We build heavy-lift multirotor drones and sell them through specialist dealers.
We need a complete propulsion set for each arm: an electric motor, its propeller and its controller.

1. Thrust: 30 kgf continuously and 79 kgf (777 N) for up to 5 s. The motor must reach 52 N m for gusts and quick throttle steps.
2. Supply: a 400 V battery, 435 V when full. Full thrust may draw 19.5 kW. The aircraft provides the fuse, precharge and contactor, and M6 studs for the supply leads.
3. Mass: the whole set weighs no more than 6.5 kg.
4. Room on the arm: the propeller sweeps no more than 1,350 mm. The motor is no more than 170 mm across, and nothing stands more than 120 mm above the arm.
5. Arm: a flat plate with four M6 screws on a 70 mm circle, round a spigot 50 mm across and at most 2 mm high. The plate covers the motor's underside.
6. Propeller face: six M6 bolts on a 50 mm circle and a 25 mm bore, so that dealers can fit other propellers.
7. Controller: it hangs under the arm on four M4 screws, 188 x 70 mm apart, within 220 x 100 x 70 mm without its cables.
8. Weather: the set flies in rain and dust. The electronics must meet IP67.
9. Signals: PWM throttle and CAN in; a 12 V, 1 A outlet and a switched lamp supply out.
10. Service: a dealer changes the propeller from above with hand tools, and exchanges a motor without opening the electronics.
11. Volume and price: 500 sets a year. This is a premium product; performance and reliability come before cost, but tooling must suit the volume.

**Design reasoning**

**What the thrust asks for**

1. **Load cases.** There are two: 294 N without a time limit, and 777 N for 5 s. The second sizes the structure, the first the cooling. I also carry 52 N m through every torque joint.

2. **A 1,207 mm propeller.** At 777 N its ideal power is 777 N x 16.7 m/s = 13 kW. I estimate 43 N m at 3,680 rpm, or 16.6 kW at the shaft. A 1,000 mm propeller of the same shape would need 16.6 x 1.207 = 20 kW, more than the battery may give. One at the 1,350 mm limit would need 16 x 1,350 / 1,207 = 17.9 N m at 30 kgf, above the 17 N m continuous rating I set for this motor.

**Getting the torque without a gearbox**

3. **Direct drive, rotor outside.** A gearbox would shrink the motor but add lubrication and wear at every arm. An inner rotor puts the winding outside the air gap. Even at 170 mm across, with the same stator depth and a 3 mm housing, its gap radius is 61.5 mm against 69 mm here. At equal length and gap stress it gives 52 x (61.5 / 69)² = 41 N m, less than full thrust takes.

4. **36 teeth, 42 poles.** The stator is 138 mm across, with 86 sheets x 0.35 mm = 30.1 mm of stack and a 0.6 mm air gap. Each tooth has one coil of ten turns. With 26 mWb a phase, torque is 1.5 x 21 x 0.026 = 0.82 N m/A, so 16 N m takes 20 A peak. Saturation lowers this at high current; I allow 75 A for 52 N m. The field alternates at 21 x 3,680 / 60 = 1,288 Hz, so sheet thickness matters. Sheets of 0.2 mm would save an estimated 50 W at 30 kgf, but need 150 a motor. I accept the loss.

5. **A steel ring behind the magnets.** It closes the magnetic circuit and holds the magnets against spin: 5.8 g at 71 mm and 385 rad/s pulls 61 N. Aluminium at both ends keeps the flux from bridging the poles. Ten M2 screws join the ring to the cap; 52 N m puts 52 / (10 x 0.075) = 69 N on each.

**Taking thrust into the arm**

6. **The lower bearing takes the thrust.** Two sealed 6005 bearings stand 43 mm apart. Thrust runs from cap to shaft flange, shaft, retainer and lower inner ring, then through the outer ring to a shoulder in the base. The 777 N compares with a catalogue static rating of about 6.5 kN. The upper bearing floats on a wave washer, so heat cannot jam the pair. C3 clearance leaves room for the press fits.

7. **Torque bypasses the shaft.** The propeller bolts to the 7075 cap. At the 25 mm bolt radius 52 N m is 2.1 kN, shared by six M6 bolts with 35 - 20 = 15 mm in the cap. On the fixed side, a key and adhesive hold the stator; the key alone would see 52 / 0.0485 = 1.07 kN.

**One propeller, no blade joint**

8. **Unbroken spars.** Each blade pulls about 12 kN at full thrust. Folding blades would pack smaller, but each hinge would carry that load. Here two unidirectional carbon spars run from blade to blade. Where they leave the hub, the pull alone gives 12,000 / (2 x 34 x 2.4) = 74 MPa. With bending I estimate 220 MPa if the skin carries nothing, against a strength of 1,200 MPa.

9. **Skin and filling.** The skin is a bakelite-type thermoset reinforced with carbon twill, over foam cores. A laminate filler resists the bolts' squeeze, and a 90 mm plate spreads it.

**Air through the motor, none into the controller**

10. **An open motor.** A sealed one would lose its through-flow of air. The arm covers the foot, so three ducts feed its inlets from the rim; seven more inlets lie in the brim. Ten vanes under the cap drive air out through ten windows. A lip sheds water from the upper bearing, varnish covers the winding, and silicone pots the lead splices.

11. **A sealed, finned case.** Three 1,200 V silicon carbide half-bridges screw to the 3 mm roof under the fins. The 28 slots leave fins 1.5 mm thick. Twenty are 20.5 mm deep throughout; the floors of the other eight rise by 9 mm over the roof's screw threads. A fan would need its own protection from water. The tall capacitors stand beyond the fins, under the flat top.

12. **A plug for the motor.** Leads fixed inside the controller would make a motor exchange open the sealed case. Three 5.5 mm bullets instead share one silicone seal and plate. Their uneven screw pattern allows one way round, so the phases cannot be swapped. Supply, signal and lamp cables share a second seal.

13. **Three boards.** Power, driver and control boards hang on four long screws. The control board takes PWM and CAN, and has a separate 12 V converter that limits current, so that a short outside does not stop the motor.

**Making 500 sets a year**

- Base, cap, end ring, shaft, retainer, clamp plate: turned, then milled or drilled. Spacer: turned. Bearing seats are finished in one chucking.
- Rotor ring: turned from tube, zinc plated, painted outside.
- Laminations: stamped, since 43,000 a year pay for a die.
- Case: milled from 6061, as 500 a year do not justify a casting die. Case base and gland plates are laser cut, as are the end insulators and the PET liner.
- Seals, gasket and grommet: press-moulded silicone; the gasket's parting line lies off its sealing faces.
- Propeller: laid by hand and cured in a press; foam cores are moulded and the filler is milled.
- Lead clamp: milled. Terminal posts and phase sockets: turned copper, plated.
- Boards: etched FR4, with their parts placed and reflowed.
- Bought: bearings, magnets, wire, spar tape, modules, capacitors, transformer, connectors and screws.

**Assembly and service**

1. Bond the stack, insulate and wind it, then varnish and bake.
2. Fit lower bearing, circlip, spacer, wave washer, O-ring and upper bearing.
3. Bond the stator on. Crimp the winding tails to the leads, clamp the grommet and pot the splices.
4. Build and balance the bell. Guide it down on a mandrel that is in both bearings before the magnets reach the stack, then fit the retainer.
5. Screw the modules under the roof, add the power board and solder their pins. Fit the supply cables, the other boards, gasket and base.
6. Plug motor and controller together. Add propeller, plate and six bolts.

For assembly and test the controller lies beside the motor. On the aircraft it hangs under the arm, with phase leads cut to suit.

**Check against the brief**

- 30 kgf continuous: to be tested. The estimated 16 N m leaves only 1 N m below the rating, so the winding's heat must be worked out first.
- 79 kgf for 5 s, 52 N m and 19.5 kW: to be tested. Full thrust relies on field weakening. It leaves 19.5 - 16.6 = 2.9 kW for all losses, which need a calculation before release.
- Supply to 435 V: to be tested; modules are rated 1,200 V and capacitors 500 V. The leads end in M6 ring terminals: met. At full thrust on a battery sagged to 354 V they carry 55 A / 5.26 mm² = 10.5 A/mm², so their heating needs a test.
- Mass: 5.56 kg by budget, under 6.5 kg; to be weighed.
- Sweep: met, 1,208 mm of 1,350 mm. Motor width: met, 151.4 mm of 170 mm. Height: met at rest, 81 + 14 + 6 + 6 = 107 mm of 120 mm; the blades' upward bend at full thrust is to be calculated and tested.
- Arm fixings: met for four M6 on a 70 mm circle; the 50 x 2 mm recess is drawn without play for the spigot, so its tolerances must still be set. Propeller: met, six M6 on a 50 mm circle and a 24.8 mm pilot for the 25 mm bore. Controller: met, four 4.3 mm holes for M4, 188 x 70 mm apart.
- Controller size: met, 197 x 88 x 59.5 mm within 220 x 100 x 70 mm.
- IP67, and the motor in rain and dust: to be tested. Grit can enter the open motor; if it harms the winding or the 0.6 mm gap, the inlets need screens.
- Signals and outlets: provided, to be tested.
- Propeller and motor exchange: met, by six bolts from above and by the outside plug. Replacing a phase lead means cutting out potting.
- Volume: processes suit 500 a year. Price: not costed.

Two material risks remain. The phenolic end insulators may overheat, because derating starts only at a winding temperature of 180 °C. Such laminates are commonly rated near 120 °C, so they must give way to a class H laminate, or derating must start lower. The bond between the thermoset skin and the epoxy spars needs coupon tests.

design.py (build123d, millimetres) builds the pieces and their assembly, and ends with product, the parts list, where each made piece names the folder of its shop programs. Its other words: bodies: what moves as one, the first standing still; joins: how the copies of a body hold; joints: a tree, each at 0 in the pose drawn; cables: drawn only; order: each copy with the way it comes from, and how far; show: about six seconds of the product at work; stands: false if it is held, hung or bolted down; mounted: what a wall, door or bench holds; part_of: the larger machine; carries: the load of its use; yearly: how many are made in a year; spec: the ratings, loads, sizes and flows of such a product; drives: what moves each axis; tools: tool points with their payload. Part 1 of 2:

FILE: design.py
"""Heavy-lift propulsion set: a 400 V outer-rotor motor, its two-blade carbon propeller and its sealed controller."""
import math
from functools import cache

from build123d import *


# ---- Motor: heights stand on its foot, and its leads leave along its own +X
MOTOR_D, SEAT_Z = 151.4, 81
LEAD_ANGLE = -28
LEAD_IN, EDGE_BREAK = 0.5, 0.3
BEARING_BORE, BEARING_D, BEARING_W, BEARING_RING_D = 25, 47, 12, 32  # two 6005 with rubber seals (2RS), and C3 clearance for the pressed rings
LOWER_SEAT_D = BEARING_D - 0.02  # N7, and retaining compound holds the ring when the base is hot; the upper ring floats in H7
LOWER_BEARING_Z, UPPER_BEARING_Z = 8, 51
WAVE_D, WAVE_BORE, WAVE_T, WAVE_H = 46.6, 39.2, 0.6, 2.2  # 3.9 high when free
CIRCLIP_GROOVE_D, CIRCLIP_GROOVE_W, CIRCLIP_T = 49.5, 1.85, 1.75  # DIN 472 47
ORING_Z, ORING_CORD = 56, 1.5  # in a groove like the circlip's, it keeps the floating ring from creeping

FOOT_D, FOOT_H, REGISTER_D, REGISTER_H = 112, 11, 50, 2
BRIM_D, BRIM_Z = 136, 5.8  # the brim keeps fingers off the coils, and the leads off the turning bell
SKIRT_D, STATOR_SEAT_D, WELL_D, TUBE_D, TUBE_BORE = 100, 97, 90, 54, 42
SEAT_RELIEF_W, SEAT_RELIEF = 1.3, 0.3
TUBE_TOP = UPPER_BEARING_Z + BEARING_W
MOUNT_CIRCLE, MOUNT_HOLES = 70, 4  # M6 for the aircraft's arm
# Air inlets in the foot and in the brim: their angles; their circle, sweep and width
INLETS = (((90, 180, 270), (MOUNT_CIRCLE, 40, 11)), (range(45, 360, 45), (123, 30, 8)))
DUCT_X, DUCT_W = 30, 32  # ducts from the foot's rim feed its inlets, which the arm's plate covers
KEY_W, KEY_L, KEYWAY_W, KEYWAY_DEPTH, KEY_NOTCH, NOTCH_PLAY = 3, 20, 2.98, 1.8, 1.4, 0.05  # DIN 6885, a P9 keyway

SLOTS, POLES = 36, 42
SHEETS, SHEET_T = 86, 0.35
STACK_Z, STACK_H = 20, SHEETS * SHEET_T
STATOR_D, STATOR_BORE, YOKE_D = 138, STATOR_SEAT_D + 0.1, 105
TOOTH_W, SHOE_AT, SLOT_MOUTH = 5.4, 66.6, 2.4
PAPER_T, PAPER_ROOM, INSULATOR_T, INSULATOR_D = 0.2, 0.25, 1, 137  # slot liners and phase separators; end plates
COIL_FROM, COIL_TO, COIL_GAP, COIL_HEAD = 53.2, 66, 0.15, (2.6, 3.8)
WIRE_D, FIRST_TEETH = 1.8, (-2, 0, 2)  # a phase is six pairs of coils, six teeth apart
JUMPER_R, STAR_R = (55, 58, 61), 64  # the wires from pair to pair, and the star point

RING_D, RING_BORE, RING_END_BORE = 150.4, 145.2, 146.8
RING_Z, RING_TOP, RING_END_L = 10.5, 59, 8.5
SPIGOT_D, SPIGOT_L = RING_END_BORE - 0.06, 8
AIR_GAP, MAGNET_W, MAGNET_L, GLUE_LINE = 0.6, 8.7, 30, 0.05
MAGNET_R = STATOR_D / 2 + AIR_GAP
SKIRT_Z, COMB_D, COMB_H, COMB_GAP = 8, 144.8, 2, MAGNET_W + 0.2  # the end ring's lower edge, and its comb between the magnets
PUTTY_D, PUTTY_W, PUTTY_Z = 2 * MAGNET_R + 3, 3, (9.5, 56.6)  # a groove for balancing putty in end ring and cap
POST_PAIRS = 5  # of posts and of ring screws
POST_ANGLES = sorted((first + 360 * k / POST_PAIRS) % 360 for first in (-59, -29) for k in range(POST_PAIRS))
RING_SCREW_Z = (15, 55)
POST_SWEEP, OUTLET_Z, OUTLET_H = 7, 62, 6
NECK_D, NECK_BEVEL = RING_D - 3, 2  # the posts stand back under the rim, and a bevel falls from the outlets' sill to the ring
OUTLET_CUTTER_D = 20  # the posts widen inward along a disc cutter's arc
RIM_Z, CAP_FLAT_D = 70.5, 80
VANE_Z, VANE_T, FAN_HUB_D, FAN_CORNER = 60, 3, 64, 5
FAN_STEPS = ((69.4, OUTLET_Z + OUTLET_H), (58, 73), (46, 76.5))  # radius and roof of the fan's cells
LIP_D, NOSE_D, HUB_Z = 57, 31, 65  # the lip sheds water off the upper bearing
FLANGE_D, FLANGE_Z, FLANGE_H, FLANGE_CIRCLE, FLANGE_SCREWS = 41, 76, 4.5, 33, 6
JOURNAL_D = BEARING_BORE + 0.01  # k5
HUB_BORE, FLANGE_SEAT_D = JOURNAL_D + 0.03, FLANGE_D + 0.2
PILOT_D, PILOT_TOP, PILOT_R, SHAFT_BORE, SHAFT_BORE_Z = 24.8, 85, 0.5, 17, 28
SHAFT_END = LOWER_BEARING_Z + 0.8  # short of the retainer, which so clamps both inner rings, spacer and cap
WAIST_D, WAIST_Z, PILOT_LEAD = BEARING_BORE - 0.03, (22, 49), 1  # the waist slides in the upper bearing, and so guides the bell past the stator
RETAINER_T, RETAINER_CIRCLE, RETAINER_SCREWS = 5, 14, 3
SPACER_BORE, SPACER_L = 25.2, UPPER_BEARING_Z - LOWER_BEARING_Z - BEARING_W

LEAD_D, LEAD_PITCH = 5.5, 13  # 10 AWG in silicone
LEAD_ROWS = (-LEAD_PITCH, 0, LEAD_PITCH)
GROMMET_X, GROMMET_L, GROMMET_W, GROMMET_ROOF, GROMMET_SQUEEZE = 45, 10, 36, 9, 0.9  # it grips the jackets alone
WINDOW_X, WINDOW_ROOF, CHANNEL_END = 28, FOOT_H + 0.5, 64.5
BEVEL_X, BEVEL_Y, BEVEL_DEPTH = CHANNEL_END - 2, 14, 3  # the edge that the leads pass under is bevelled by 1
CLAMP_X, CLAMP_L, CLAMP_W, CLAMP_FLOOR, CLAMP_PLAY = GROMMET_X, GROMMET_L, 54, 1.5, 0.3
CLAMP_Z = 0.3  # sunk into the mounting face
CLAMP_H, LEAD_Z = BRIM_Z - CLAMP_Z, (CLAMP_Z + CLAMP_FLOOR + GROMMET_ROOF) / 2
CLAMP_SCREWS = [(CLAMP_X + CLAMP_L / 2, side * 22.5) for side in (-1, 1)]
SPLICE_X, SPLICE_L, SPLICE_D, SPLICE_BORE = 34, 9, 6.7, 4.5  # DIN 46341 A 10, for 6 to 10 mm2 in all, potted in the window 1.6 from all metal
STRANDS_D, TAIL_D = 2.7, WIRE_D / 2  # a lead's bared strands, and each of a winding tail's two wires
TAIL_RISE = math.sqrt((STRANDS_D + TAIL_D) ** 2 - TAIL_D**2) / 2  # the two wires lie side by side on the strands
TAIL_BEND = 4 * TAIL_D
CUTTER_R = 3.3  # inside corners of small pockets

# ---- Propeller: heights stand on its seat
HUB_D, HUB_H, HUB_BULGE = 84, 14, 2.5
PROP_BORE, BOLT_CIRCLE, BOLT_HOLE, BOLTS = 25, 50, 6.6, 6
PLATE_D, PLATE_T, PLATE_BEVEL = 90, 6, 2
SKIN, TIP_SKIN, TRAILING_LAND, CAMBER = 1.5, 1.3, 1.3, 0.04
SKIN_PLIES = (45, 0, 45, 0, 0, 0, 45)  # degrees to the span of each ply of 200 g/m2 carbon twill, from outside; one ends at half span
SPAR_W, SPAR_T, SPAR_PLY = (34, 16), (2.4, 0.6), 0.15  # unidirectional carbon under each skin, at the hub and at the cores' end
SPAR_X, SPAR_KNEE, THICKEST = (-2, -15), 140, 0.3  # its middle at the hub, and from the knee on, where it follows the thickest share of the chord
FILLER_D, FILLER_FLAT, FILLER_T, FILLER_NECK = 76, 32, 5, 30  # it lies between the spars, and its neck lines the bore
FILLER_Z = (HUB_H - FILLER_T) / 2
CORE_FROM, CORE_TO, CORE_END, CORE_LAND = 0.06, 0.75, 465, 3.2  # the foam's share of the chord, its reach and its edges
# radius, leading edge x, trailing edge x, leading edge z, trailing edge z, thickness, how far the section is a wing; the pitch is 442
BLADE = [(18, -37, 37, 7, 7, 13, 0), (38, -33, 32, 7, 7, 13, 0), (56, -35, 33, 9, -1, 13, 0.1), (76, -36, 37, 10, -10, 14, 0.4),
         (105, -40, 46, 12, -16, 15, 0.8), (140, -44, 53, 13, -18, 15, 1), (180, -47, 55, 14, -19, 14, 1), (230, -48, 53, 13, -17, 13, 1),
         (300, -46, 50, 11, -11, 11, 1), (380, -43, 44, 10, -6, 9, 1), (460, -37, 37, 8, -3, 7, 1), (540, -29, 29, 6, -1.5, 5, 1),
         (575, -25, 25, 5, -1, 4, 1), (589, -19, 23, 4, -1, 3.5, 1), (598, -4, 22, 2, -1, 2.5, 1), (603.5, 16, 21, -0.5, -1, 1.6, 1)]

# ---- Controller: its origin is the middle of its underside, and the supply enters at +X
CONTROLLER_AT = (246.5, -21.5, 0)
CASE_L, CASE_W, CASE_TOP, CASE_BEVEL, END_BEVEL, CASE_EDGE = 177, 84, 59.5, 2, 0.6, 1
BASE_L, BASE_W, BASE_T, BASE_END, BASE_BEVEL = 197, 88, 3, 90, 0.6
EAR_R, EAR_Y, EAR_HOLE = 4.5, 35, 4.3  # M4 for the airframe
EAR_X = BASE_L / 2 - EAR_R
FIN_SLOTS, FIN_SLOT_W, FIN_PITCH, FIN_FIRST, FIN_ROOT = 28, 3, 4.5, -83, 39
RIB_H = 9  # over the roof's threads a slot's floor rises by so much, on a ramp from each side
RECESS_W, RECESS_Z, RECESS_TOP, RECESS_DEPTH, RECESS_R = 80, 4.5, 57, 8, 4
BLOCK_Y, BLOCK_TOP, BLOCK_R = 28.5, 15, 1.5  # the corner blocks take the base's corner screws
REAR_RECESS_TOP, REAR_RECESS_DEPTH = 36, 4
GLAND_X, SUPPLY_Z, GLAND_D, GLAND_T = CASE_L / 2 - 4, 18, 26, 3
GLAND_PITCH = 7  # cables and screws from the gland's middle
SIGNAL_D, LAMP_D = 6.5, 4
SUPPLY_HOLES = [(GLAND_PITCH, 0, LEAD_D), (-GLAND_PITCH, 0, LEAD_D), (0, GLAND_PITCH, SIGNAL_D), (0, -GLAND_PITCH, LAMP_D)]  # plus, minus, signal, lamp: across, up, cable
SUPPLY_SCREWS = [(a * GLAND_PITCH, b * GLAND_PITCH) for a in (-1, 1) for b in (-1, 1)]
PHASE_Z, PHASE_HOLES = 16, [(y, 0, LEAD_D) for y in LEAD_ROWS]
PHASE_SCREWS = [(side * u, v) for side in (-1, 1) for u, v in ((19, -8), (17, 8))]  # the plate fits one way round, and so keys the phases
PHASE_PLATE = (46, 22, 4)  # width, height, corner
SUPPLY_POCKET, PHASE_POCKET = (9, 0.15), (12, 0.25)  # width, and the play a side that the squeezed seal fills
SEAL_DEPTH, SEAL_SQUEEZE = 5, 0.8
COLLAR_WALL, COLLAR_PLAY = 0.6, 0.1  # the seals' collars line the holes of their plates
SLEEVE_D, SLEEVE_L, SLEEVE_PLAY = 9, 6.5, 0.5  # the phase seal's sleeves carry its three plugs through the wall
JACKET_END, STOP_L, STOP_WALL = 71, 4, 1.25  # a ring crimped on the signal and on the lamp cable bears on the wall from inside
ROOM_L, ROOM_W, ROOM_R, ROOF_Z = 152, 66, 6.5, 36
BUSH_WALL, BUSH_PLAY, BUSH_L = 0.5, 0.1, GLAND_X - SEAL_DEPTH - ROOM_L / 2  # the supply seal's bushes line the holes in the wall
TOWER_X, TOWER_TOP = 43, 56  # the capacitors' room under the flat top
ROOMS = ((-ROOM_L / 2, ROOF_Z), (TOWER_X, TOWER_TOP))  # for boards and modules, and for capacitors: start, roof
GROOVE_OUT, GROOVE_W, GROOVE_H, GASKET_W, GASKET_H = 2.2, 2.4, 1.6, 1.6, 2
BASE_SCREWS = [(x, side * y) for x, y in ((-84, 35), (-44, 39.1), (0, 39.1), (44, 39.1), (84, 35)) for side in (-1, 1)]
LINER_T = 0.25

# The boards hang from the roof, parts downward
MODULE_X = [FIN_FIRST + k * FIN_PITCH - (FIN_PITCH - FIN_SLOT_W) / 2 for k in (8, 16, 24)]  # each under a fin
# The Easy 1B package: its clamps lie in the ceramic's plane, and take two M4 at 53
MODULE_W, MODULE_L, MODULE_H, MODULE_SPAN, MODULE_SCREW_Y = 33.8, 48, 12, 62.8, 26.5
MODULE_TAB, MODULE_TAB_T, MODULE_RELIEF = 12, 1, 9.4
MODULE_PINS = {"DC+": [(x, y) for x in (-3.2, 0) for y in (-12.8, -9.6)], "DC-": [(x, y) for x in (6.4, 9.6) for y in (-12.8, -9.6)],
               "AC": [(x, y) for x in (-9.6, -6.4) for y in (0, 3.2)], "GH": [(-12.8, -16)], "SH": [(-9.6, -16)],
               "GL": [(12.8, -16)], "SL": [(9.6, -16)], "T1": [(-9.6, 16)], "T2": [(-6.4, 16)]}
ACCESS_D = 5  # holes in the power board pass a key to the modules' screws, so that it comes out with its modules
PIN_D, PIN_HOLE, PIN_TAIL = 0.8, 1.1, 0.8
PIN_FREE = 1  # of bare pin between board and body: only the spacers place the board, and the pins take up the modules' tolerance
POWER_T, BOARD_T, BOARD_W, BOARD_HOLE = 2, 1.6, 64, 3.2
SPACER_D, ROOF_GAP, DRIVER_GAP, CONTROL_GAP = 6, MODULE_H + PIN_FREE, 5, 6
POWER_Z = ROOF_Z - ROOF_GAP
DRIVER_Z = POWER_Z - POWER_T - DRIVER_GAP
CONTROL_Z = DRIVER_Z - BOARD_T - CONTROL_GAP
POWER_L, POWER_R, SMALL_BOARD_X, DRIVER_END, CONTROL_END, SMALL_BOARD_R = 150, 6, -63, 49, 43, 2
BAY_X, BAY_W = -57, 44  # the small boards keep 6 from the phase sockets
NOTCH_X, NOTCH_W = 56.5, 13  # the signal cable's way, 5 from all live metal
COLUMNS = [(FIN_FIRST + k * FIN_PITCH + FIN_SLOT_W / 2, side * 28) for k in (5, 26) for side in (-1, 1)]  # each under a slot
POST_D, POST_SPIGOT, POST_SEAT, POST_L, PHASE_POST_L = 9, 7, 7.1, 5, 9.5
SUPPLY_POSTS, LUG_TURN = [(57.5, -15.5), (57.5, 15.5)], 30  # plus, minus; their lugs point toward the gland
PHASE_POSTS = [(-67.5, y) for y in LEAD_ROWS]
BULLET_D, BULLET_SPRING, BULLET_Z, CUP_D = 5.5, 0.04, POWER_Z - POWER_T - PHASE_Z, 6.5  # 5.5 mm bullet plugs, whose slit pins spring in their sockets
LUG_L, LUG_T, LUG_BARREL, WASHER_D, WASHER_BORE, WASHER_T = 12, 1, 6, 9, 4.3, 1
LUG_D, LUG_NECK = 5.6, 3.6
FILM_L, FILM_W, FILM_H, FILM_PITCH = 31, 12.5, 31, 27.5
FILM_AT = [((TOWER_X + ROOM_L / 2) / 2, side * (11 + k * (FILM_W + 0.3))) for side in (-1, 1) for k in range(2)]
TRANSFORMER_AT, TRANSFORMER_SIZE, TRANSFORMER_PLAY = (7, 20.5), (21, 21, 10.2), 2  # EFD20; it stands through a notch in the control board
TRANSFORMER_PINS = [(side * 17.5 / 2, 5 * (k - 1.5)) for side in (1, -1) for k in range(4)]  # the primary's row, then the secondary's
PAD_SIZE = (20, 12, 1.25)  # gap pads lead the heat of capacitors and transformer to the case, squeezed by a fifth
HEADER_PITCH, HEADER_BAR, HEADER_PIN, HEADER_HOLE, SOCKET_H = 2, 1.6, 0.5, 0.8, 3.3
HIGH_AT, GATE_AT = ([(x + u, -21.5) for x in MODULE_X] for u in (-6, 12.8))  # the high gate with the shunt's two lines; the low gate
SENSE_AT, LINK_AT, FEED_AT = (-27, 27), (-34, 16), (47, 17.4)
HIGH_WAYS, GATE_WAYS, SENSE_WAYS, LINK_WAYS, FEED_WAYS = (2, 2, 1), (2, 1, 1), (3, 2, 1), (11, 2, 1), (1, 2, 2)  # pins along X and along Y, and pitches from pin to pin
ISLAND_PITCH, ISLAND_X = 17, -48.5  # the six floating gate circuits, each as wide as its supply
DRIVER_X = [ISLAND_X + (2 * k + 0.5) * ISLAND_PITCH for k in range(3)]
CREEP_W, CREEP_Y = 1.2, (-24, -12.5)  # slots between the high and the low gate circuits
JACK_L, JACK_H, JACK_WALL, JACK_PITCH, PLUG_OUT = 6.2, 2, 0.4, 1.5, 2.5  # Pico-Lock, on the face toward the base
SIGNAL_JACK, LAMP_JACK = (CONTROL_END - 4, 7.5, 9), (CONTROL_END - 4, -8.5, 4)  # x, y, ways

# ---- Screws: thread pitch; head diameter, head height and key of socket caps; key of countersunk heads
PITCH = {2: 0.4, 2.5: 0.45, 3: 0.5, 4: 0.7, 6: 1}
CAP_HEAD = {2.5: (4.5, 2.5, 2), 3: (5.5, 3, 2.5), 4: (7, 4, 3), 6: (10, 6, 5)}
SUNK_KEY, SUNK_HEAD, SUNK_BY = {2: 1.3, 3: 2, 4: 2.5}, 2.24, 0.1
DRILL_POINT = 0.3  # of its diameter
CLEARANCE = {2: 2.2, 2.5: 2.9, 3: 3.4, 4: 4.5}
THREAD_DEPTH = {"flange": 7.8, "retainer": 8, "gland": 5.8, "base": 8, "column": 6.75, "module": 8.1}

UP, DOWN = (Align.CENTER, Align.CENTER, Align.MIN), (Align.CENTER, Align.CENTER, Align.MAX)


def polar(radius, angle):
    return radius * math.cos(math.radians(angle)), radius * math.sin(math.radians(angle))


def on_circle(diameter, count, first=0):
    return [polar(diameter / 2, first + 360 * k / count) for k in range(count)]


def radial(radius, angle, z):
    """A place on a cylinder, its Z pointing outward."""
    return Location((0, 0, z), (0, 0, angle)) * Location((radius, 0, 0), (0, 90, 0))


def turned(*points):
    """A solid of revolution about Z through (radius, height) points."""
    with BuildPart() as body:
        with BuildSketch(Plane.XZ):
            with BuildLine():
                Polyline(*points, close=True)
            make_face()
        revolve(axis=Axis.Z)
    return body.part


def tapped(d, depth):
    """The room of a blind thread and of its pilot hole, from z = 0 down."""
    core, drilled = (d - PITCH[d]) / 2, depth + 1.5 * PITCH[d]
    return turned((0, 0), (d / 2, 0), (d / 2, -depth), (core, -depth), (core, -drilled), (0, -drilled - 2 * DRILL_POINT * core))


def countersunk(d, depth):
    """The room of a clearance hole whose countersink takes an ISO 10642 head, from z = 0 down."""
    mouth, hole = SUNK_HEAD * d / 2 + SUNK_BY, CLEARANCE[d] / 2
    return turned((0, 0), (mouth, 0), (hole, hole - mouth), (hole, -depth), (0, -depth))


def pin_grid(ways):
    columns, rows, pitch = *ways[:2], ways[2] * HEADER_PITCH
    return [((i - (columns - 1) / 2) * pitch, (j - (rows - 1) / 2) * pitch) for i in range(columns) for j in range(rows)]


def spread(centres, offsets):
    return [(x + u, y + v) for x, y in centres for u, v in offsets]


BOLT_PLACES, MOUNT_PLACES = on_circle(BOLT_CIRCLE, BOLTS, 90), on_circle(MOUNT_CIRCLE, MOUNT_HOLES, 45)
FLANGE_PLACES, RETAINER_PLACES = on_circle(FLANGE_CIRCLE, FLANGE_SCREWS), on_circle(RETAINER_CIRCLE, RETAINER_SCREWS)
MODULE_SCREWS = [(x, side * MODULE_SCREW_Y) for x in MODULE_X for side in (-1, 1)]
FIN_SLOT_X = [FIN_FIRST + k * FIN_PITCH for k in range(FIN_SLOTS)]  # each slot's side toward the motor
ROOF_THREADS = [(COLUMNS, 3, THREAD_DEPTH["column"]), (MODULE_SCREWS, 4, THREAD_DEPTH["module"])]
RIB_X = [x for x in FIN_SLOT_X if any(abs(x + FIN_SLOT_W / 2 - u) < FIN_SLOT_W for u, _ in COLUMNS + MODULE_SCREWS)]
GLAND_Z = {1: SUPPLY_Z, -1: PHASE_Z}
WALL_HOLES = {1: [(u, v, d + 2 * BUSH_WALL + BUSH_PLAY) for u, v, d in SUPPLY_HOLES], -1: [(u, v, SLEEVE_D + SLEEVE_PLAY) for u, v, _ in PHASE_HOLES]}


# ---------------------------------------------------------------- stator


def air_inlet(angle, circle, sweep, width):
    with BuildSketch(mode=Mode.PRIVATE) as inlet:
        SlotArc(Edge.make_circle(circle / 2, start_angle=angle - sweep / 2, end_angle=angle + sweep / 2), width)
    return inlet.sketch


def foot_pocket(start, end, width):
    with BuildSketch(mode=Mode.PRIVATE) as pocket:
        with Locations(((start + end) / 2, 0)):
            RectangleRounded(end - start, width, CUTTER_R)
    return pocket.sketch


def lead_pockets():
    """Outline and depth of the splices' window, the leads' channel and the clamp's seat."""
    return [(foot_pocket(WINDOW_X, GROMMET_X, GROMMET_W), WINDOW_ROOF), (foot_pocket(WINDOW_X, CHANNEL_END, GROMMET_W), GROMMET_ROOF),
            (foot_pocket(CLAMP_X - CLAMP_PLAY, FOOT_D / 2 + CUTTER_R, CLAMP_W + 2 * CLAMP_PLAY), BRIM_Z)]


def air_duct():
    return foot_pocket(DUCT_X, FOOT_D / 2 + CUTTER_R, DUCT_W)


def ring_groove(d, z, width):
    """The room of a groove in a bore, from a height upward."""
    return turned((0, z), (d / 2, z), (d / 2, z + width), (0, z + width))


def make_motor_base():
    lower, bore, seat, brim, c = LOWER_SEAT_D / 2, BEARING_D / 2, STATOR_SEAT_D / 2, BRIM_D / 2, LEAD_IN
    shoulder_z, seat_top = LOWER_BEARING_Z + BEARING_W, STACK_Z + MAGNET_L
    with BuildPart() as base:
        add(turned((REGISTER_D / 2, 0), (REGISTER_D / 2, REGISTER_H), (lower + c, REGISTER_H), (lower, REGISTER_H + c), (lower, shoulder_z),
                   (TUBE_BORE / 2, shoulder_z), (TUBE_BORE / 2, UPPER_BEARING_Z - WAVE_H), (bore, UPPER_BEARING_Z - WAVE_H), (bore, TUBE_TOP - c),
                   (bore + c, TUBE_TOP), (TUBE_D / 2 - c, TUBE_TOP), (TUBE_D / 2, TUBE_TOP - c), (TUBE_D / 2, FOOT_H), (WELL_D / 2, FOOT_H),
                   (WELL_D / 2, seat_top), (seat - c, seat_top), (seat, seat_top - c), (seat, STACK_Z + SEAT_RELIEF_W),
                   (seat - SEAT_RELIEF, STACK_Z + SEAT_RELIEF_W), (seat - SEAT_RELIEF, STACK_Z), (SKIRT_D / 2, STACK_Z), (SKIRT_D / 2, FOOT_H),
                   (brim - c, FOOT_H), (brim, FOOT_H - c), (brim, BRIM_Z + c), (brim - c, BRIM_Z), (FOOT_D / 2, BRIM_Z), (FOOT_D / 2, c), (FOOT_D / 2 - c, 0)))
        for z in (LOWER_BEARING_Z - CIRCLIP_GROOVE_W, ORING_Z):
            add(ring_groove(CIRCLIP_GROOVE_D, z, CIRCLIP_GROOVE_W), mode=Mode.SUBTRACT)
        with BuildSketch():  # mounting threads, the clamp's threads and air inlets
            with Locations(*MOUNT_PLACES):
                Circle(3)
            with Locations(*CLAMP_SCREWS):
                Circle(1.5)
            add([air_inlet(angle, *sizes) for angles, sizes in INLETS for angle in angles])
        extrude(amount=FOOT_H, mode=Mode.SUBTRACT)
        for angle in INLETS[0][0]:
            extrude(Rot(0, 0, angle) * air_duct(), amount=BRIM_Z, mode=Mode.SUBTRACT)
        for outline, depth in lead_pockets():
            extrude(outline, amount=depth, mode=Mode.SUBTRACT)
        for rise in (0, BEVEL_DEPTH - LEAD_IN):  # the bevel over the leads
            with BuildSketch(Plane.XY.offset(BRIM_Z + rise)):
                with Locations((BEVEL_X, 0)):
                    SlotCenterToCenter(2 * BEVEL_Y, 2 * (BEVEL_DEPTH - rise), rotation=90)
        loft(ruled=True, mode=Mode.SUBTRACT)
        with BuildSketch(Plane(radial(seat - KEYWAY_DEPTH, 180, STACK_Z + MAGNET_L / 2))):
            SlotOverall(KEY_L, KEYWAY_W)
        extrude(amount=KEY_W, mode=Mode.SUBTRACT)
    return base.part


def slot_corners(coat=0):
    """One winding slot between the teeth at 0 and at one pitch, as the corners of its near flank from the yoke outward, then of its far flank back inward."""
    half, middle = TOOTH_W / 2 + coat, math.radians(180 / SLOTS)
    mouth = lambda along: (along, along * math.tan(middle) - SLOT_MOUTH / 2 / math.cos(middle))
    near = [(math.sqrt((YOKE_D / 2 + coat) ** 2 - half**2), half), (SHOE_AT - coat, half), mouth(SHOE_AT + 0.6 - coat), mouth(STATOR_D / 2 + 1)]
    far = [(x * math.cos(2 * middle) + y * math.sin(2 * middle), x * math.sin(2 * middle) - y * math.cos(2 * middle)) for x, y in near]
    return near + far[::-1]


def make_lamination():
    with BuildPart() as sheet:
        with BuildSketch():
            Circle(STATOR_D / 2)
            Circle(STATOR_BORE / 2, mode=Mode.SUBTRACT)
            with PolarLocations(0, SLOTS):
                Polygon(*slot_corners(), align=None, mode=Mode.SUBTRACT)
            with Locations((-STATOR_BORE / 2, 0)):
                Rectangle(2 * KEY_NOTCH, KEY_W + NOTCH_PLAY, mode=Mode.SUBTRACT)
        extrude(amount=SHEET_T)
    return sheet.part


def make_end_insulator():
    with BuildPart() as plate:
        with BuildSketch():
            Circle(INSULATOR_D / 2)
            Circle(SKIRT_D / 2 + 0.3, mode=Mode.SUBTRACT)
            with PolarLocations(0, SLOTS):
                Polygon(*slot_corners(), align=None, mode=Mode.SUBTRACT)
        extrude(amount=INSULATOR_T)
    return plate.part


def make_slot_liner():
    """Aramid paper folded to the slot's floor, flanks and shoes; it reaches through both end insulators."""
    corners = slot_corners()
    with BuildPart() as liner:
        with BuildSketch():
            Polygon(*corners[:3], *corners[-3:], align=None)
            Polygon(*slot_corners(PAPER_T), align=None, mode=Mode.SUBTRACT)
        extrude(amount=STACK_H / 2 + INSULATOR_T, both=True)
    return liner.part


def make_phase_separator():
    """It stands on the liner's floor, in a slot that lies along +X, between two coils of different phases."""
    x, y = slot_corners(PAPER_T)[0]
    floor = x * math.cos(math.pi / SLOTS) + y * math.sin(math.pi / SLOTS)
    with BuildPart() as separator:
        with Locations((floor, 0)):
            Box(SHOE_AT - floor, PAPER_T, STACK_H + 2 * (INSULATOR_T + COIL_HEAD[0]), align=(Align.MIN, Align.CENTER, Align.CENTER))
    return separator.part


def make_coil():
    """Ten turns of two 0.9 mm wires on the tooth along +X. Twelve in series make a phase of 26 mWb and 0.46 mH: 10 rpm/V.
    The senses repeat every twelve teeth: U u v V W w u U V v w W, small letters wound backward."""
    tooth_h = STACK_H + 2 * INSULATOR_T
    with BuildPart() as coil:
        for along, head in zip((COIL_FROM, COIL_TO), COIL_HEAD):
            half = along * math.tan(math.pi / SLOTS) - COIL_GAP
            with BuildSketch(Plane.YZ.offset(along)):
                RectangleRounded(2 * half, tooth_h + 2 * head, 0.8 * half)
        loft()
        with BuildSketch(Plane.YZ):
            Rectangle(TOOTH_W + 2 * PAPER_ROOM, tooth_h)
        extrude(amount=STATOR_D, mode=Mode.SUBTRACT)
    return coil.part


def make_lead_grommet():
    """Its holes run along Z; it is drawn free, and the clamp presses it and the soft jackets by a ninth."""
    height = 2 * (GROMMET_ROOF - LEAD_Z) + GROMMET_SQUEEZE
    with BuildPart() as grommet:
        with BuildSketch():
            RectangleRounded(height, GROMMET_W, 1)
            with Locations(*[(0, y) for y in LEAD_ROWS]):
                Circle(LEAD_D / 2, mode=Mode.SUBTRACT)
        extrude(amount=GROMMET_L)
    return grommet.part


def make_potting():
    """It fills the window up to the grommet, round the splices, the jackets' ends and the winding tails."""
    (window, _), (channel, _), _ = lead_pockets()
    with BuildPart() as wire:
        with BuildLine():
            bend = JernArc((SPLICE_X, TAIL_RISE), (-1, 0), TAIL_BEND, -90)
            Line(bend @ 1, bend @ 1 + (0, FOOT_H))
        with BuildSketch(Plane.YZ.offset(SPLICE_X)):
            with Locations((TAIL_RISE, 0)):
                SlotOverall(2 * TAIL_D, TAIL_D, rotation=90)
        sweep()
        for d, length in ((SPLICE_D + GLUE_LINE, SPLICE_L), (LEAD_D, GROMMET_L)):
            with BuildSketch(Plane.YZ.offset(SPLICE_X)):
                Circle(d / 2)
            extrude(amount=length)
    with BuildPart() as potting:
        extrude(window, amount=FOOT_H)
        extrude(channel, amount=GROMMET_ROOF)
        split(bisect_by=Plane.XY.offset(CLAMP_Z), keep=Keep.TOP)
        split(bisect_by=Plane.YZ.offset(GROMMET_X), keep=Keep.BOTTOM)
        with Locations(*[Location((0, y, LEAD_Z), (90, 0, 0)) for y in LEAD_ROWS]):
            add(wire.part, mode=Mode.SUBTRACT)
    return potting.part


def make_lead_clamp():
    with BuildPart() as clamp:
        with BuildSketch():
            with Locations((CLAMP_X + CLAMP_L / 2, 0)):
                RectangleRounded(CLAMP_L, CLAMP_W, CUTTER_R)
        extrude(amount=CLAMP_H)
        with Locations((CLAMP_X + CLAMP_L / 2, 0, CLAMP_FLOOR)):
            Box(2 * CLAMP_L, GROMMET_W, CLAMP_H, align=UP, mode=Mode.SUBTRACT)
        with Locations(*[Location((x, y, 0), (180, 0, 0)) for x, y in CLAMP_SCREWS]):
            add(countersunk(3, CLAMP_H), mode=Mode.SUBTRACT)
    return clamp.part


# ---------------------------------------------------------------- rotor


def make_rotor_ring():
    outer, bore, end, c = RING_D / 2, RING_BORE / 2, RING_END_BORE / 2, EDGE_BREAK
    low, high = RING_Z + RING_END_L, RING_TOP - RING_END_L
    with BuildPart() as ring:
        add(turned((end + c, RING_Z), (outer - c, RING_Z), (outer, RING_Z + c), (outer, RING_TOP - c), (outer - c, RING_TOP), (end + c, RING_TOP),
                   (end, RING_TOP - c), (end, high), (bore, high), (bore, low), (end, low), (end, RING_Z + c)))
        with Locations(*[radial(outer, angle, z) for angle in POST_ANGLES for z in RING_SCREW_Z]):
            add(countersunk(2, outer - bore), mode=Mode.SUBTRACT)
    return ring.part


def make_end_ring():
    outer, spigot, c = RING_D / 2, SPIGOT_D / 2, LEAD_IN
    step, top = RING_Z + SPIGOT_L, STACK_Z + COMB_H
    with BuildPart() as ring:
        add(turned((MAGNET_R + c, SKIRT_Z), (outer - c, SKIRT_Z), (outer, SKIRT_Z + c), (outer, RING_Z - EDGE_BREAK), (outer - EDGE_BREAK, RING_Z), (spigot, RING_Z),
                   (spigot, step - c), (spigot - c, step), (COMB_D / 2, step), (COMB_D / 2, top), (MAGNET_R, top), (MAGNET_R, SKIRT_Z + c)))
        add(ring_groove(PUTTY_D, PUTTY_Z[0], PUTTY_W), mode=Mode.SUBTRACT)
        with BuildSketch(Plane.XY.offset(STACK_Z)):  # the comb that spaces the magnets
            with PolarLocations(MAGNET_R, POLES):
                Rectangle(10, COMB_GAP)
        extrude(amount=COMB_H, mode=Mode.SUBTRACT)
        with Locations(*[radial(outer, angle, RING_SCREW_Z[0]) for angle in POST_ANGLES]):
            Cylinder(1, 8, align=DOWN, mode=Mode.SUBTRACT)
    return ring.part


def fan_cells():
    """The angles of the two vanes beside each cell."""
    return list(zip(POST_ANGLES, [*POST_ANGLES[1:], POST_ANGLES[0] + 360]))


def fan_cell(start, end, radius):
    with BuildSketch(mode=Mode.PRIVATE) as cell:
        Polygon((0, 0), polar(2 * radius, start), polar(2 * radius, end), align=None)
        Circle(radius, mode=Mode.INTERSECT)
        Circle(FAN_HUB_D / 2, mode=Mode.SUBTRACT)
        for angle in (start, end):
            Rectangle(4 * radius, VANE_T, rotation=angle, mode=Mode.SUBTRACT)
        fillet(cell.vertices(), FAN_CORNER)
    return cell.sketch


def outlet_path(start, end):
    """Radius, first and last angle of the arc along which an air outlet is swept."""
    radius, wall = FAN_STEPS[0][0] - 0.6 + OUTLET_CUTTER_D / 2, NECK_D / 2
    reach = math.degrees(math.acos((radius**2 + wall**2 - (OUTLET_CUTTER_D / 2) ** 2) / (2 * radius * wall)))
    return radius, start + POST_SWEEP / 2 + reach, end - POST_SWEEP / 2 - reach


def make_rotor_cap():
    rim, wall, spigot, bore, c = MOTOR_D / 2, RING_D / 2, SPIGOT_D / 2, HUB_BORE / 2, LEAD_IN
    eave, foot = OUTLET_Z + OUTLET_H, RING_TOP - SPIGOT_L
    with BuildPart() as cap:
        add(turned((bore, TUBE_TOP), (bore, FLANGE_Z - c), (bore + c, FLANGE_Z), (FLANGE_SEAT_D / 2, FLANGE_Z), (FLANGE_SEAT_D / 2, SEAT_Z),
                   (CAP_FLAT_D / 2, SEAT_Z), (rim - c, RIM_Z), (rim, RIM_Z - c), (rim, eave), (NECK_D / 2, eave), (NECK_D / 2, OUTLET_Z),
                   (wall, OUTLET_Z - NECK_BEVEL), (wall, RING_TOP + c), (wall - c, RING_TOP), (spigot, RING_TOP), (spigot, foot + c), (spigot - c, foot),
                   (MAGNET_R, foot), (MAGNET_R, VANE_Z), (LIP_D / 2, VANE_Z), (LIP_D / 2, HUB_Z), (NOSE_D / 2, HUB_Z), (NOSE_D / 2, TUBE_TOP)))
        add(ring_groove(PUTTY_D, PUTTY_Z[1], PUTTY_W), mode=Mode.SUBTRACT)
        for start, end in fan_cells():
            for radius, roof in FAN_STEPS:
                extrude(Pos(0, 0, VANE_Z) * fan_cell(start, end, radius), amount=roof - VANE_Z, dir=(0, 0, 1), mode=Mode.SUBTRACT)
        with BuildSketch(Plane.XY.offset(OUTLET_Z)):
            for cell in fan_cells():
                radius, first, last = outlet_path(*cell)
                SlotArc(Edge.make_three_point_arc(*[polar(radius, a) for a in (first, (first + last) / 2, last)]), OUTLET_CUTTER_D)
        extrude(amount=OUTLET_H, mode=Mode.SUBTRACT)
        with Locations(*[(x, y, SEAT_Z) for x, y in BOLT_PLACES]):
            Cylinder(3, SEAT_Z - HUB_Z, align=DOWN, mode=Mode.SUBTRACT)
        with Locations(*[(x, y, FLANGE_Z) for x, y in FLANGE_PLACES]):
            add(tapped(3, THREAD_DEPTH["flange"]), mode=Mode.SUBTRACT)
        with Locations(*[radial(wall, angle, RING_SCREW_Z[1]) for angle in POST_ANGLES]):
            Cylinder(1, 8, align=DOWN, mode=Mode.SUBTRACT)
    return cap.part


def make_shaft():
    journal, flange, top, c = JOURNAL_D / 2, FLANGE_D / 2, FLANGE_Z + FLANGE_H, LEAD_IN
    with BuildPart() as shaft:
        add(turned((0, SHAFT_END), (journal - c, SHAFT_END), (journal, SHAFT_END + c), (journal, WAIST_Z[0]), (WAIST_D / 2, WAIST_Z[0]),
                   (WAIST_D / 2, WAIST_Z[1]), (journal, WAIST_Z[1]), (journal, FLANGE_Z - SEAT_RELIEF_W),
                   (journal - SEAT_RELIEF, FLANGE_Z - SEAT_RELIEF_W), (journal - SEAT_RELIEF, FLANGE_Z), (flange - c, FLANGE_Z), (flange, FLANGE_Z + c),
                   (flange, top), (PILOT_D / 2, top), (PILOT_D / 2, PILOT_TOP - PILOT_LEAD), (PILOT_D / 2 - PILOT_LEAD, PILOT_TOP),
                   (SHAFT_BORE / 2, PILOT_TOP), (SHAFT_BORE / 2, SHAFT_BORE_Z), (0, SHAFT_BORE_Z - DRILL_POINT * SHAFT_BORE)))
        fillet(shaft.edges().filter_by(GeomType.CIRCLE).sort_by_distance((0, PILOT_D / 2, top))[0], PILOT_R)
        with Locations(*[(x, y, top) for x, y in FLANGE_PLACES]):
            add(countersunk(3, FLANGE_H), mode=Mode.SUBTRACT)
        with Locations(*[Location((x, y, SHAFT_END), (180, 0, 0)) for x, y in RETAINER_PLACES]):
            add(tapped(4, THREAD_DEPTH["retainer"]), mode=Mode.SUBTRACT)
    return shaft.part


def make_bearing_spacer():
    with BuildPart() as spacer:
        Cylinder(NOSE_D / 2, SPACER_L, align=UP)
        Cylinder(SPACER_BORE / 2, SPACER_L, align=UP, mode=Mode.SUBTRACT)
        chamfer(spacer.edges().filter_by(GeomType.CIRCLE), EDGE_BREAK)
    return spacer.part


def make_retainer():
    """It bears on the lower bearing's inner ring alone, and carries the thrust and the 7.5 kN of its screws."""
    with BuildPart() as retainer:
        Cylinder(NOSE_D / 2, RETAINER_T, align=UP)
        chamfer(retainer.edges().group_by(Axis.Z)[-1], LEAD_IN)
        with Locations(*[(x, y, RETAINER_T) for x, y in RETAINER_PLACES]):
            add(countersunk(4, RETAINER_T), mode=Mode.SUBTRACT)
    return retainer.part


# ---------------------------------------------------------------- propeller


def even(rows, count):
    """Rows at even steps, on curves that pass through the given ones and never overshoot them."""
    steps = [math.hypot(b[0] - a[0], 3 * (b[1] - a[1])) for a, b in zip(rows, rows[1:])]
    rates = [[(v - u) / h for u, v in zip(a, b)] for a, b, h in zip(rows, rows[1:], steps)]
    slopes = [rates[0], *([2 * p * q / (p + q) if p * q > 0 else 0 for p, q in zip(a, b)] for a, b in zip(rates, rates[1:])), rates[-1]]
    out = []
    for i in range(count):
        s, k = i * sum(steps) / (count - 1), 0
        while k < len(steps) - 1 and s > steps[k]:
            s, k = s - steps[k], k + 1
        t, h = s / steps[k], steps[k]
        out.append([(1 + 2 * t) * (1 - t) ** 2 * a + t * (1 - t) ** 2 * h * p + t * t * (3 - 2 * t) * b + t * t * (t - 1) * h * q
                    for a, b, p, q in zip(rows[k], rows[k + 1], slopes[k], slopes[k + 1])])
    return out


STATIONS = even(BLADE, 40)
CORE_STATIONS = [[FILLER_FLAT, *STATIONS[1][1:]], *[row for row in STATIONS[2:] if row[0] < CORE_END]]


def camber_line(row, s):
    """The point at the fraction s of a station's chord."""
    radius, x0, x1, z0, z1, _, wing = row
    return Vector(x0 + (x1 - x0) * s, radius, z0 + (z1 - z0) * s + 4 * CAMBER * wing * (x1 - x0) * s * (1 - s))


def half_thickness(row, s):
    thick, wing = row[5:]
    form = lambda v: math.sqrt(1 - (1 - v) ** (5 - 2 * wing)) * (1 - v ** (5 - 3.5 * wing))
    return TRAILING_LAND / 2 * math.sqrt(1 - (1 - s) ** 4) + (thick - TRAILING_LAND) / 2 * form(s) / max(form(k / 20) for k in range(20))


def section_points(row, front, back, half):
    """Points from the back of a part of the chord along the underside, and from its front along the top."""
    shares = [front + (back - front) * (1 - math.cos(k * math.pi / 20)) for k in range(11)]
    return [[camber_line(row, s) + Vector(0, 0, side * half(s)) for s in shares[::side]] for side in (-1, 1)]


def smooth(points):
    return Edge.make_spline(points, parameters=list(range(len(points))))


def airfoil(row):
    under, top = section_points(row, 0, 1, lambda s: half_thickness(row, s))
    return Face(Wire([smooth(under + top[1:]), Edge.make_line(top[-1], under[0])]))


def core_half(row, s):
    """The skin drops one ply toward the tip."""
    return half_thickness(row, s) - SKIN + (SKIN - TIP_SKIN) * row[0] / CORE_END


def core_span(row):
    """The part of a station's chord that has room for foam."""
    roomy = [k / 1000 for k in range(1000) if core_half(row, k / 1000) > CORE_LAND / 2]
    return max(roomy[0], CORE_FROM), min(roomy[-1], CORE_TO)


def core_section(row):
    under, top = section_points(row, *core_span(row), lambda s: core_half(row, s))
    return Face(Wire([smooth(under), Edge.make_line(under[-1], top[0]), smooth(top), Edge.make_line(top[-1], under[0])]))


def hub_holes():
    with BuildSketch(mode=Mode.PRIVATE) as holes:
        Circle(PROP_BORE / 2)
        with Locations(*BOLT_PLACES):
            Circle(BOLT_HOLE / 2)
    return holes.sketch


@cache
def blade_room():
    """All that lies inside a blade's skin."""
    with BuildPart() as room:
        loft([core_section(row) for row in CORE_STATIONS])
    return room.part


def hub_layer(z, thickness):
    """A layer of what lies inside the hub's skin."""
    with BuildPart() as layer:
        with BuildSketch(Plane.XY.offset(z)):
            Circle(FILLER_D / 2)
            Rectangle(FILLER_D, 2 * FILLER_FLAT, mode=Mode.INTERSECT)
        extrude(amount=thickness)
        extrude(hub_holes(), amount=HUB_H, mode=Mode.SUBTRACT)
    return layer.part


def tapered(ends, radius):
    return ends[0] + (ends[1] - ends[0]) * (radius - FILLER_FLAT) / (CORE_END - FILLER_FLAT)


def spar_section(row, side):
    """All of a station that lies beyond a spar's inner face."""
    web = core_half(row, THICKEST) - tapered(SPAR_T, row[0])
    inner = [camber_line(row, s) + Vector(0, 0, side * web) for s in (0, 0.5, 1)]
    outer = [point + Vector(0, 0, side * HUB_H) for point in (inner[-1], inner[0])]
    return Face(Wire([smooth(inner), *Wire.make_polygon([inner[-1], *outer, inner[0]], close=False).edges()]))


@cache
def spar_band(side):
    middles = ((SPAR_X[0], FILLER_FLAT - 1), (SPAR_X[1], SPAR_KNEE), (SPAR_X[1], CORE_END))
    with BuildPart() as band:
        loft([spar_section(row, side) for row in STATIONS[: len(CORE_STATIONS) + 2]])
        with BuildSketch():
            Polygon(*[(x + way * tapered(SPAR_W, y) / 2, y) for way in (1, -1) for x, y in middles[::way]], align=None)
        extrude(amount=HUB_D, both=True, mode=Mode.INTERSECT)
    return band.part


@cache
def make_blade_core():
    with BuildPart() as core:
        add(blade_room())
        for side in (-1, 1):
            add(spar_band(side), mode=Mode.SUBTRACT)
    return core.part


def make_hub_filler():
    with BuildPart() as filler:
        add(hub_layer(FILLER_Z, FILLER_T))
        with BuildSketch(Plane.XY.offset(FILLER_Z)):
            Circle(FILLER_NECK / 2)
            Circle(PROP_BORE / 2, mode=Mode.SUBTRACT)
        extrude(amount=HUB_H - SKIN - FILLER_Z)
    return filler.part


def spar(side):
    """Tape that runs unbroken from blade to blade, and spreads round the bore and the bolts; its plies end one by one toward the tips."""
    with BuildPart() as tape:
        add(hub_layer(FILLER_Z + FILLER_T if side > 0 else SKIN, FILLER_Z - SKIN))
        add(make_hub_filler(), mode=Mode.SUBTRACT)
        for angle in (0, 180):
            add(blade_room().rotate(Axis.Z, angle) & spar_band(side).rotate(Axis.Z, angle))
    return tape.part


def make_upper_spar():
    return spar(1)


def make_lower_spar():
    return spar(-1)


@cache
def propeller_body():
    with BuildPart() as blade:
        loft([airfoil(row) for row in STATIONS])
    with BuildPart() as body:
        with BuildSketch(Plane.XZ):
            with BuildLine():
                rim = ThreePointArc((HUB_D / 2 - HUB_BULGE, 0), (HUB_D / 2, HUB_H / 2), (HUB_D / 2 - HUB_BULGE, HUB_H))
                Polyline(rim @ 1, (0, HUB_H), (0, 0), rim @ 0)
            make_face()
        revolve(axis=Axis.Z)
        with PolarLocations(0, 2):
            add(blade.part)
        extrude(hub_holes(), amount=HUB_H, mode=Mode.SUBTRACT)
    return body.part


def make_propeller():
    """The skin of carbon twill, cured in one piece with both spars round the hub filler and the cores. It lifts when it turns anticlockwise from above.
    At full thrust a blade pulls 12 kN and bends its root with 76 N m: 70 MPa in the twill, which holds 500, and 165 MPa in the spars, which hold 1,200.
    The spars alone would carry it, at 220 MPa, with 17 MPa in the skin's resin."""
    with BuildPart() as skin:
        add(propeller_body())
        add(hub_layer(SKIN, HUB_H - 2 * SKIN), mode=Mode.SUBTRACT)
        with PolarLocations(0, 2):
            add(blade_room(), mode=Mode.SUBTRACT)
    return skin.part


def make_clamp_plate():
    rim, bore, c = PLATE_D / 2, PROP_BORE / 2, LEAD_IN
    with BuildPart() as plate:
        add(turned((bore, 0), (rim - c, 0), (rim, c), (rim, PLATE_T - PLATE_BEVEL), (rim - PLATE_BEVEL, PLATE_T), (bore + EDGE_BREAK, PLATE_T),
                   (bore, PLATE_T - EDGE_BREAK)))
        extrude(hub_holes(), amount=PLATE_T, mode=Mode.SUBTRACT)
    return plate.part


# ---------------------------------------------------------------- controller case


def end_plane(side, x):
    """The plane across the case's end at side * x, facing out, its origin on the gland's axis."""
    return Plane((side * x, 0, GLAND_Z[side]), x_dir=(0, side, 0), z_dir=(side, 0, 0))


def recess_outline(side, boss=False):
    """An end face's recess above and between the corner blocks, about the gland's axis."""
    low, step, high = (z - GLAND_Z[side] for z in (RECESS_Z, BLOCK_TOP, RECESS_TOP if side > 0 else REAR_RECESS_TOP))
    corners = [(BLOCK_Y, low, CUTTER_R), (BLOCK_Y, step, BLOCK_R), (RECESS_W / 2, step, RECESS_R), (RECESS_W / 2, high, RECESS_R)]
    corners += [(-u, v, r) for u, v, r in corners[::-1]]
    with BuildSketch(mode=Mode.PRIVATE) as recess:
        Polygon(*[(u, v) for u, v, _ in corners], align=None)
        for u, v, r in corners:
            fillet(recess.vertices().sort_by_distance((u, v, 0))[0], r)
        if boss:
            Circle(GLAND_D / 2, mode=Mode.SUBTRACT)
            fillet_v = low + CUTTER_R
            fillet_u = math.sqrt((GLAND_D / 2 + CUTTER_R) ** 2 - fillet_v**2)
            Polygon((0, 0), (-fillet_u, fillet_v), (-fillet_u, low), (fillet_u, low), (fillet_u, fillet_v), align=None, mode=Mode.SUBTRACT)
            with Locations((-fillet_u, fillet_v), (fillet_u, fillet_v)):
                Circle(CUTTER_R)
    return recess.sketch

def seal_outline(supply, free=False):
    """The pocket of a cable seal, or the free seal in it."""
    pocket, play = SUPPLY_POCKET if supply else PHASE_POCKET
    width = pocket - 2 * play * free
    with BuildSketch(mode=Mode.PRIVATE) as outline:
        if supply:
            SlotCenterToCenter(2 * GLAND_PITCH, width)
            SlotCenterToCenter(2 * GLAND_PITCH, width, rotation=90)
            fillet(outline.vertices().sort_by_distance((0, 0, 0))[:4], 1 + play * free)
        else:
            SlotCenterToCenter(2 * LEAD_PITCH, width)
    return outline.sketch


def gasket_band(width):
    with BuildSketch(mode=Mode.PRIVATE) as band:
        for out, mode in ((GROOVE_OUT + width / 2, Mode.ADD), (GROOVE_OUT - width / 2, Mode.SUBTRACT)):
            RectangleRounded(ROOM_L + 2 * out, ROOM_W + 2 * out, ROOM_R + out, mode=mode)
    return band.sketch


def room_outline(start):
    with BuildSketch(mode=Mode.PRIVATE) as room:
        with Locations(((start + ROOM_L / 2) / 2, 0)):
            RectangleRounded(ROOM_L / 2 - start, ROOM_W, ROOM_R)
    return room.sketch


def make_case():
    with BuildPart() as case:
        with BuildSketch(Plane.XY.offset(BASE_T)):
            RectangleRounded(CASE_L, CASE_W, CASE_EDGE)
        extrude(amount=CASE_TOP - BASE_T)
        for plane, width, bevel in ((Plane.YZ, CASE_W, CASE_BEVEL), (Plane.XZ, CASE_L, END_BEVEL)):  # bevels round the top
            with BuildSketch(plane):
                with Locations(*[(side * width / 2, CASE_TOP) for side in (-1, 1)]):
                    RegularPolygon(bevel, 4)
            extrude(amount=CASE_L, both=True, mode=Mode.SUBTRACT)
        with Locations(*[(x + FIN_SLOT_W / 2, 0, FIN_ROOT) for x in FIN_SLOT_X]):
            Box(FIN_SLOT_W, BASE_W, CASE_TOP, align=UP, mode=Mode.SUBTRACT)
        with BuildSketch(*[Plane.YZ.offset(x) for x in RIB_X]):
            with Locations((0, FIN_ROOT)):
                Trapezoid(CASE_W, RIB_H, 45, align=(Align.CENTER, Align.MIN))
        extrude(amount=FIN_SLOT_W, dir=(1, 0, 0))
        for start, roof in ROOMS:
            extrude(room_outline(start), amount=roof, mode=Mode.SUBTRACT)
        extrude(gasket_band(GROOVE_W), amount=BASE_T + GROOVE_H, dir=(0, 0, 1), mode=Mode.SUBTRACT)
        for z, threads in ((BASE_T, [(BASE_SCREWS, 3, THREAD_DEPTH["base"])]), (ROOF_Z, ROOF_THREADS)):
            for places, d, depth in threads:
                with Locations(*[Location((x, y, z), (180, 0, 0)) for x, y in places]):
                    add(tapped(d, depth), mode=Mode.SUBTRACT)
        for side, boss, depth in ((1, False, CASE_L / 2 - GLAND_X), (1, True, RECESS_DEPTH), (-1, False, REAR_RECESS_DEPTH)):
            extrude(end_plane(side, CASE_L / 2) * recess_outline(side, boss), amount=depth, dir=(-side, 0, 0), mode=Mode.SUBTRACT)
        for side, screws in ((1, SUPPLY_SCREWS), (-1, PHASE_SCREWS)):
            face = end_plane(side, GLAND_X)
            extrude(face * seal_outline(side > 0), amount=SEAL_DEPTH, dir=(-side, 0, 0), mode=Mode.SUBTRACT)
            for u, v, d in WALL_HOLES[side]:
                with Locations(face.location * Location((u, v))):
                    Cylinder(d / 2, GLAND_X - ROOM_L / 2 + 1, align=DOWN, mode=Mode.SUBTRACT)
            with Locations(*[face.location * Location(at) for at in screws]):
                add(tapped(2.5, THREAD_DEPTH["gland"]), mode=Mode.SUBTRACT)
    return case.part


def make_case_base():
    ears = [(a * EAR_X, b * EAR_Y) for a in (-1, 1) for b in (-1, 1)]
    corner = Vector(BASE_END, BASE_W / 2) - Vector(EAR_X, EAR_Y)
    lean = math.degrees(math.atan2(corner.Y, corner.X) - math.acos(EAR_R / corner.length))
    touch = Vector(EAR_X, EAR_Y) + Vector(polar(EAR_R, lean))
    with BuildPart() as base:
        with BuildSketch() as outline:
            with BuildLine():
                Polyline((0, BASE_W / 2), (BASE_END, BASE_W / 2), touch)
                ThreePointArc(touch, (BASE_L / 2, EAR_Y), (EAR_X, EAR_Y - EAR_R))
                Polyline((EAR_X, EAR_Y - EAR_R), (BASE_END, EAR_Y - EAR_R), (BASE_END, 0))
                mirror(about=Plane.XZ)
                mirror(about=Plane.YZ)
            make_face()
            fillet(outline.vertices().filter_by(lambda v: abs(abs(v.X) - BASE_END) < 0.01 and abs(v.Y) > 1), 2)
            with Locations(*ears):
                Circle(EAR_HOLE / 2, mode=Mode.SUBTRACT)
        extrude(amount=BASE_T, dir=(0, 0, 1))
        chamfer(base.faces().sort_by(Axis.Z)[-1].outer_wire().edges(), BASE_BEVEL)
        with Locations(*[Location((x, y, 0), (180, 0, 0)) for x, y in BASE_SCREWS]):
            add(countersunk(3, BASE_T), mode=Mode.SUBTRACT)
    return base.part


def make_gasket():
    """Drawn free; the base squeezes it by a fifth."""
    with BuildPart() as gasket:
        extrude(gasket_band(GASKET_W), amount=GASKET_H, dir=(0, 0, 1))
    return gasket.part


def make_liner():
    with BuildPart() as liner:
        with BuildSketch():
            RectangleRounded(POWER_L, BOARD_W, POWER_R)
        extrude(amount=LINER_T)
    return liner.part


def cable_seal(supply, holes):
    """Drawn free; its plate squeezes it by a seventh, and so the cables by an eighth, and its collars keep them off the metal."""
    with BuildPart() as seal:
        extrude(seal_outline(supply, free=True), amount=SEAL_DEPTH + SEAL_SQUEEZE, dir=(0, 0, 1))
        for u, v, cable in holes:
            with Locations((u, v)):
                Cylinder(cable / 2 + COLLAR_WALL, SEAL_DEPTH + GLAND_T, align=UP)
                Cylinder(cable / 2, SEAL_DEPTH + GLAND_T, align=UP, mode=Mode.SUBTRACT)
    return seal.part


def make_supply_seal():
    with BuildPart() as seal:
        add(cable_seal(True, SUPPLY_HOLES))
        with BuildSketch():
            for u, v, cable in SUPPLY_HOLES:
                with Locations((u, v)):
                    Circle(cable / 2 + BUSH_WALL)
                    Circle(cable / 2, mode=Mode.SUBTRACT)
        extrude(amount=-BUSH_L)
    return seal.part


def make_phase_seal():
    """With its plate and the three bullets it makes one plug, which comes off from outside."""
    with BuildPart() as seal:
        add(cable_seal(False, PHASE_HOLES))
        with BuildSketch():
            with Locations(*[(u, v) for u, v, _ in PHASE_HOLES]):
                Circle(SLEEVE_D / 2)
                Circle(CUP_D / 2, mode=Mode.SUBTRACT)
        extrude(amount=-SLEEVE_L)
    return seal.part


def gland_holes(holes, screws):
    with BuildSketch(mode=Mode.PRIVATE) as sketch:
        for u, v, d in [(u, v, cable + 2 * (COLLAR_WALL + COLLAR_PLAY)) for u, v, cable in holes] + [(u, v, CLEARANCE[2.5]) for u, v in screws]:
            with Locations((u, v)):
                Circle(d / 2)
    return sketch.sketch


def make_supply_plate():
    with BuildPart() as plate:
        Cylinder(GLAND_D / 2, GLAND_T, align=UP)
        extrude(gland_holes(SUPPLY_HOLES, SUPPLY_SCREWS), amount=GLAND_T, mode=Mode.SUBTRACT)
    return plate.part


def make_phase_plate():
    with BuildPart() as plate:
        with BuildSketch():
            RectangleRounded(*PHASE_PLATE)
        extrude(amount=GLAND_T)
        extrude(gland_holes(PHASE_HOLES, PHASE_SCREWS), amount=GLAND_T, mode=Mode.SUBTRACT)
    return plate.part


# ---------------------------------------------------------------- boards


def drilled_board(outline, thickness, holes):
    with BuildPart() as board:
        with BuildSketch():
            add(outline)
            for places, d in [(COLUMNS, BOARD_HOLE), *holes]:
                with Locations(*places):
                    Circle(d / 2, mode=Mode.SUBTRACT)
        extrude(amount=thickness)
    return board.part


def power_outline():
    with BuildSketch(mode=Mode.PRIVATE) as outline:
        RectangleRounded(POWER_L, BOARD_W, POWER_R)
        with Locations((POWER_L / 2, 0)):
            SlotOverall(POWER_L - 2 * NOTCH_X, NOTCH_W, mode=Mode.SUBTRACT)
    return outline.sketch


def small_outline(end, notched=False):
    """With a bay round the phase sockets, and perhaps a notch for the transformer."""
    with BuildSketch(mode=Mode.PRIVATE) as outline:
        with Locations(((SMALL_BOARD_X + end) / 2, 0)):
            Rectangle(end - SMALL_BOARD_X, BOARD_W)
        with Locations((BAY_X, 0)):
            Rectangle(BAY_W, BAY_W, align=(Align.MAX, Align.CENTER), mode=Mode.SUBTRACT)
        if notched:
            with Locations(TRANSFORMER_AT):
                Rectangle(*[size + 2 * TRANSFORMER_PLAY for size in TRANSFORMER_SIZE[:2]], mode=Mode.SUBTRACT)
        fillet(outline.vertices(), SMALL_BOARD_R)
    return outline.sketch


def driver_outline():
    with BuildSketch(mode=Mode.PRIVATE) as outline:
        add(small_outline(DRIVER_END))
        with Locations(*[(x, sum(CREEP_Y) / 2) for x in DRIVER_X]):
            SlotOverall(CREEP_Y[1] - CREEP_Y[0], CREEP_W, rotation=90, mode=Mode.SUBTRACT)
    return outline.sketch


def control_outline():
    return small_outline(CONTROL_END, notched=True)


def stack_pins():
    """The pins between the power and the driver board."""
    headers = (HIGH_AT, HIGH_WAYS), (GATE_AT, GATE_WAYS), ([SENSE_AT], SENSE_WAYS), ([FEED_AT], FEED_WAYS)
    return [pin for places, ways in headers for pin in spread(places, pin_grid(ways))]


def make_power_board():
    pins = spread([(x, 0) for x in MODULE_X], sum(MODULE_PINS.values(), [])) + spread(FILM_AT, [(-FILM_PITCH / 2, 0), (FILM_PITCH / 2, 0)])
    return drilled_board(power_outline(), POWER_T, [(pins, PIN_HOLE), (stack_pins(), HEADER_HOLE), (SUPPLY_POSTS + PHASE_POSTS, POST_SEAT), (MODULE_SCREWS, ACCESS_D)])


def make_driver_board():
    headers = stack_pins() + spread([LINK_AT], pin_grid(LINK_WAYS))
    return drilled_board(driver_outline(), BOARD_T, [(headers, HEADER_HOLE), (spread([TRANSFORMER_AT], TRANSFORMER_PINS), PIN_HOLE)])


def make_control_board():
    return drilled_board(control_outline(), BOARD_T, [(spread([LINK_AT], pin_grid(LINK_WAYS)), HEADER_HOLE)])


def post_blank(length):
    """Its spigot is soldered into the power board."""
    r, spigot, c = POST_D / 2, POST_SPIGOT / 2, EDGE_BREAK
    return turned((0, -POWER_T), (spigot - c, -POWER_T), (spigot, c - POWER_T), (spigot, 0), (r, 0), (r, length - c), (r - c, length), (0, length))


def make_terminal_post():
    """An M4 screw on a conical washer presses the supply lead's ring terminal on its face."""
    with BuildPart() as post:
        add(post_blank(POST_L))
        Cylinder(2, 4 * POST_L, mode=Mode.SUBTRACT)
    return post.part


def make_phase_socket():
    """Its reamed cross hole takes a 5.5 mm bullet plug."""
    with BuildPart() as post:
        add(post_blank(PHASE_POST_L))
        with Locations((0, 0, BULLET_Z)):
            Cylinder(BULLET_D / 2, 2 * POST_D, rotation=(0, 90, 0), mode=Mode.SUBTRACT)
    return post.part
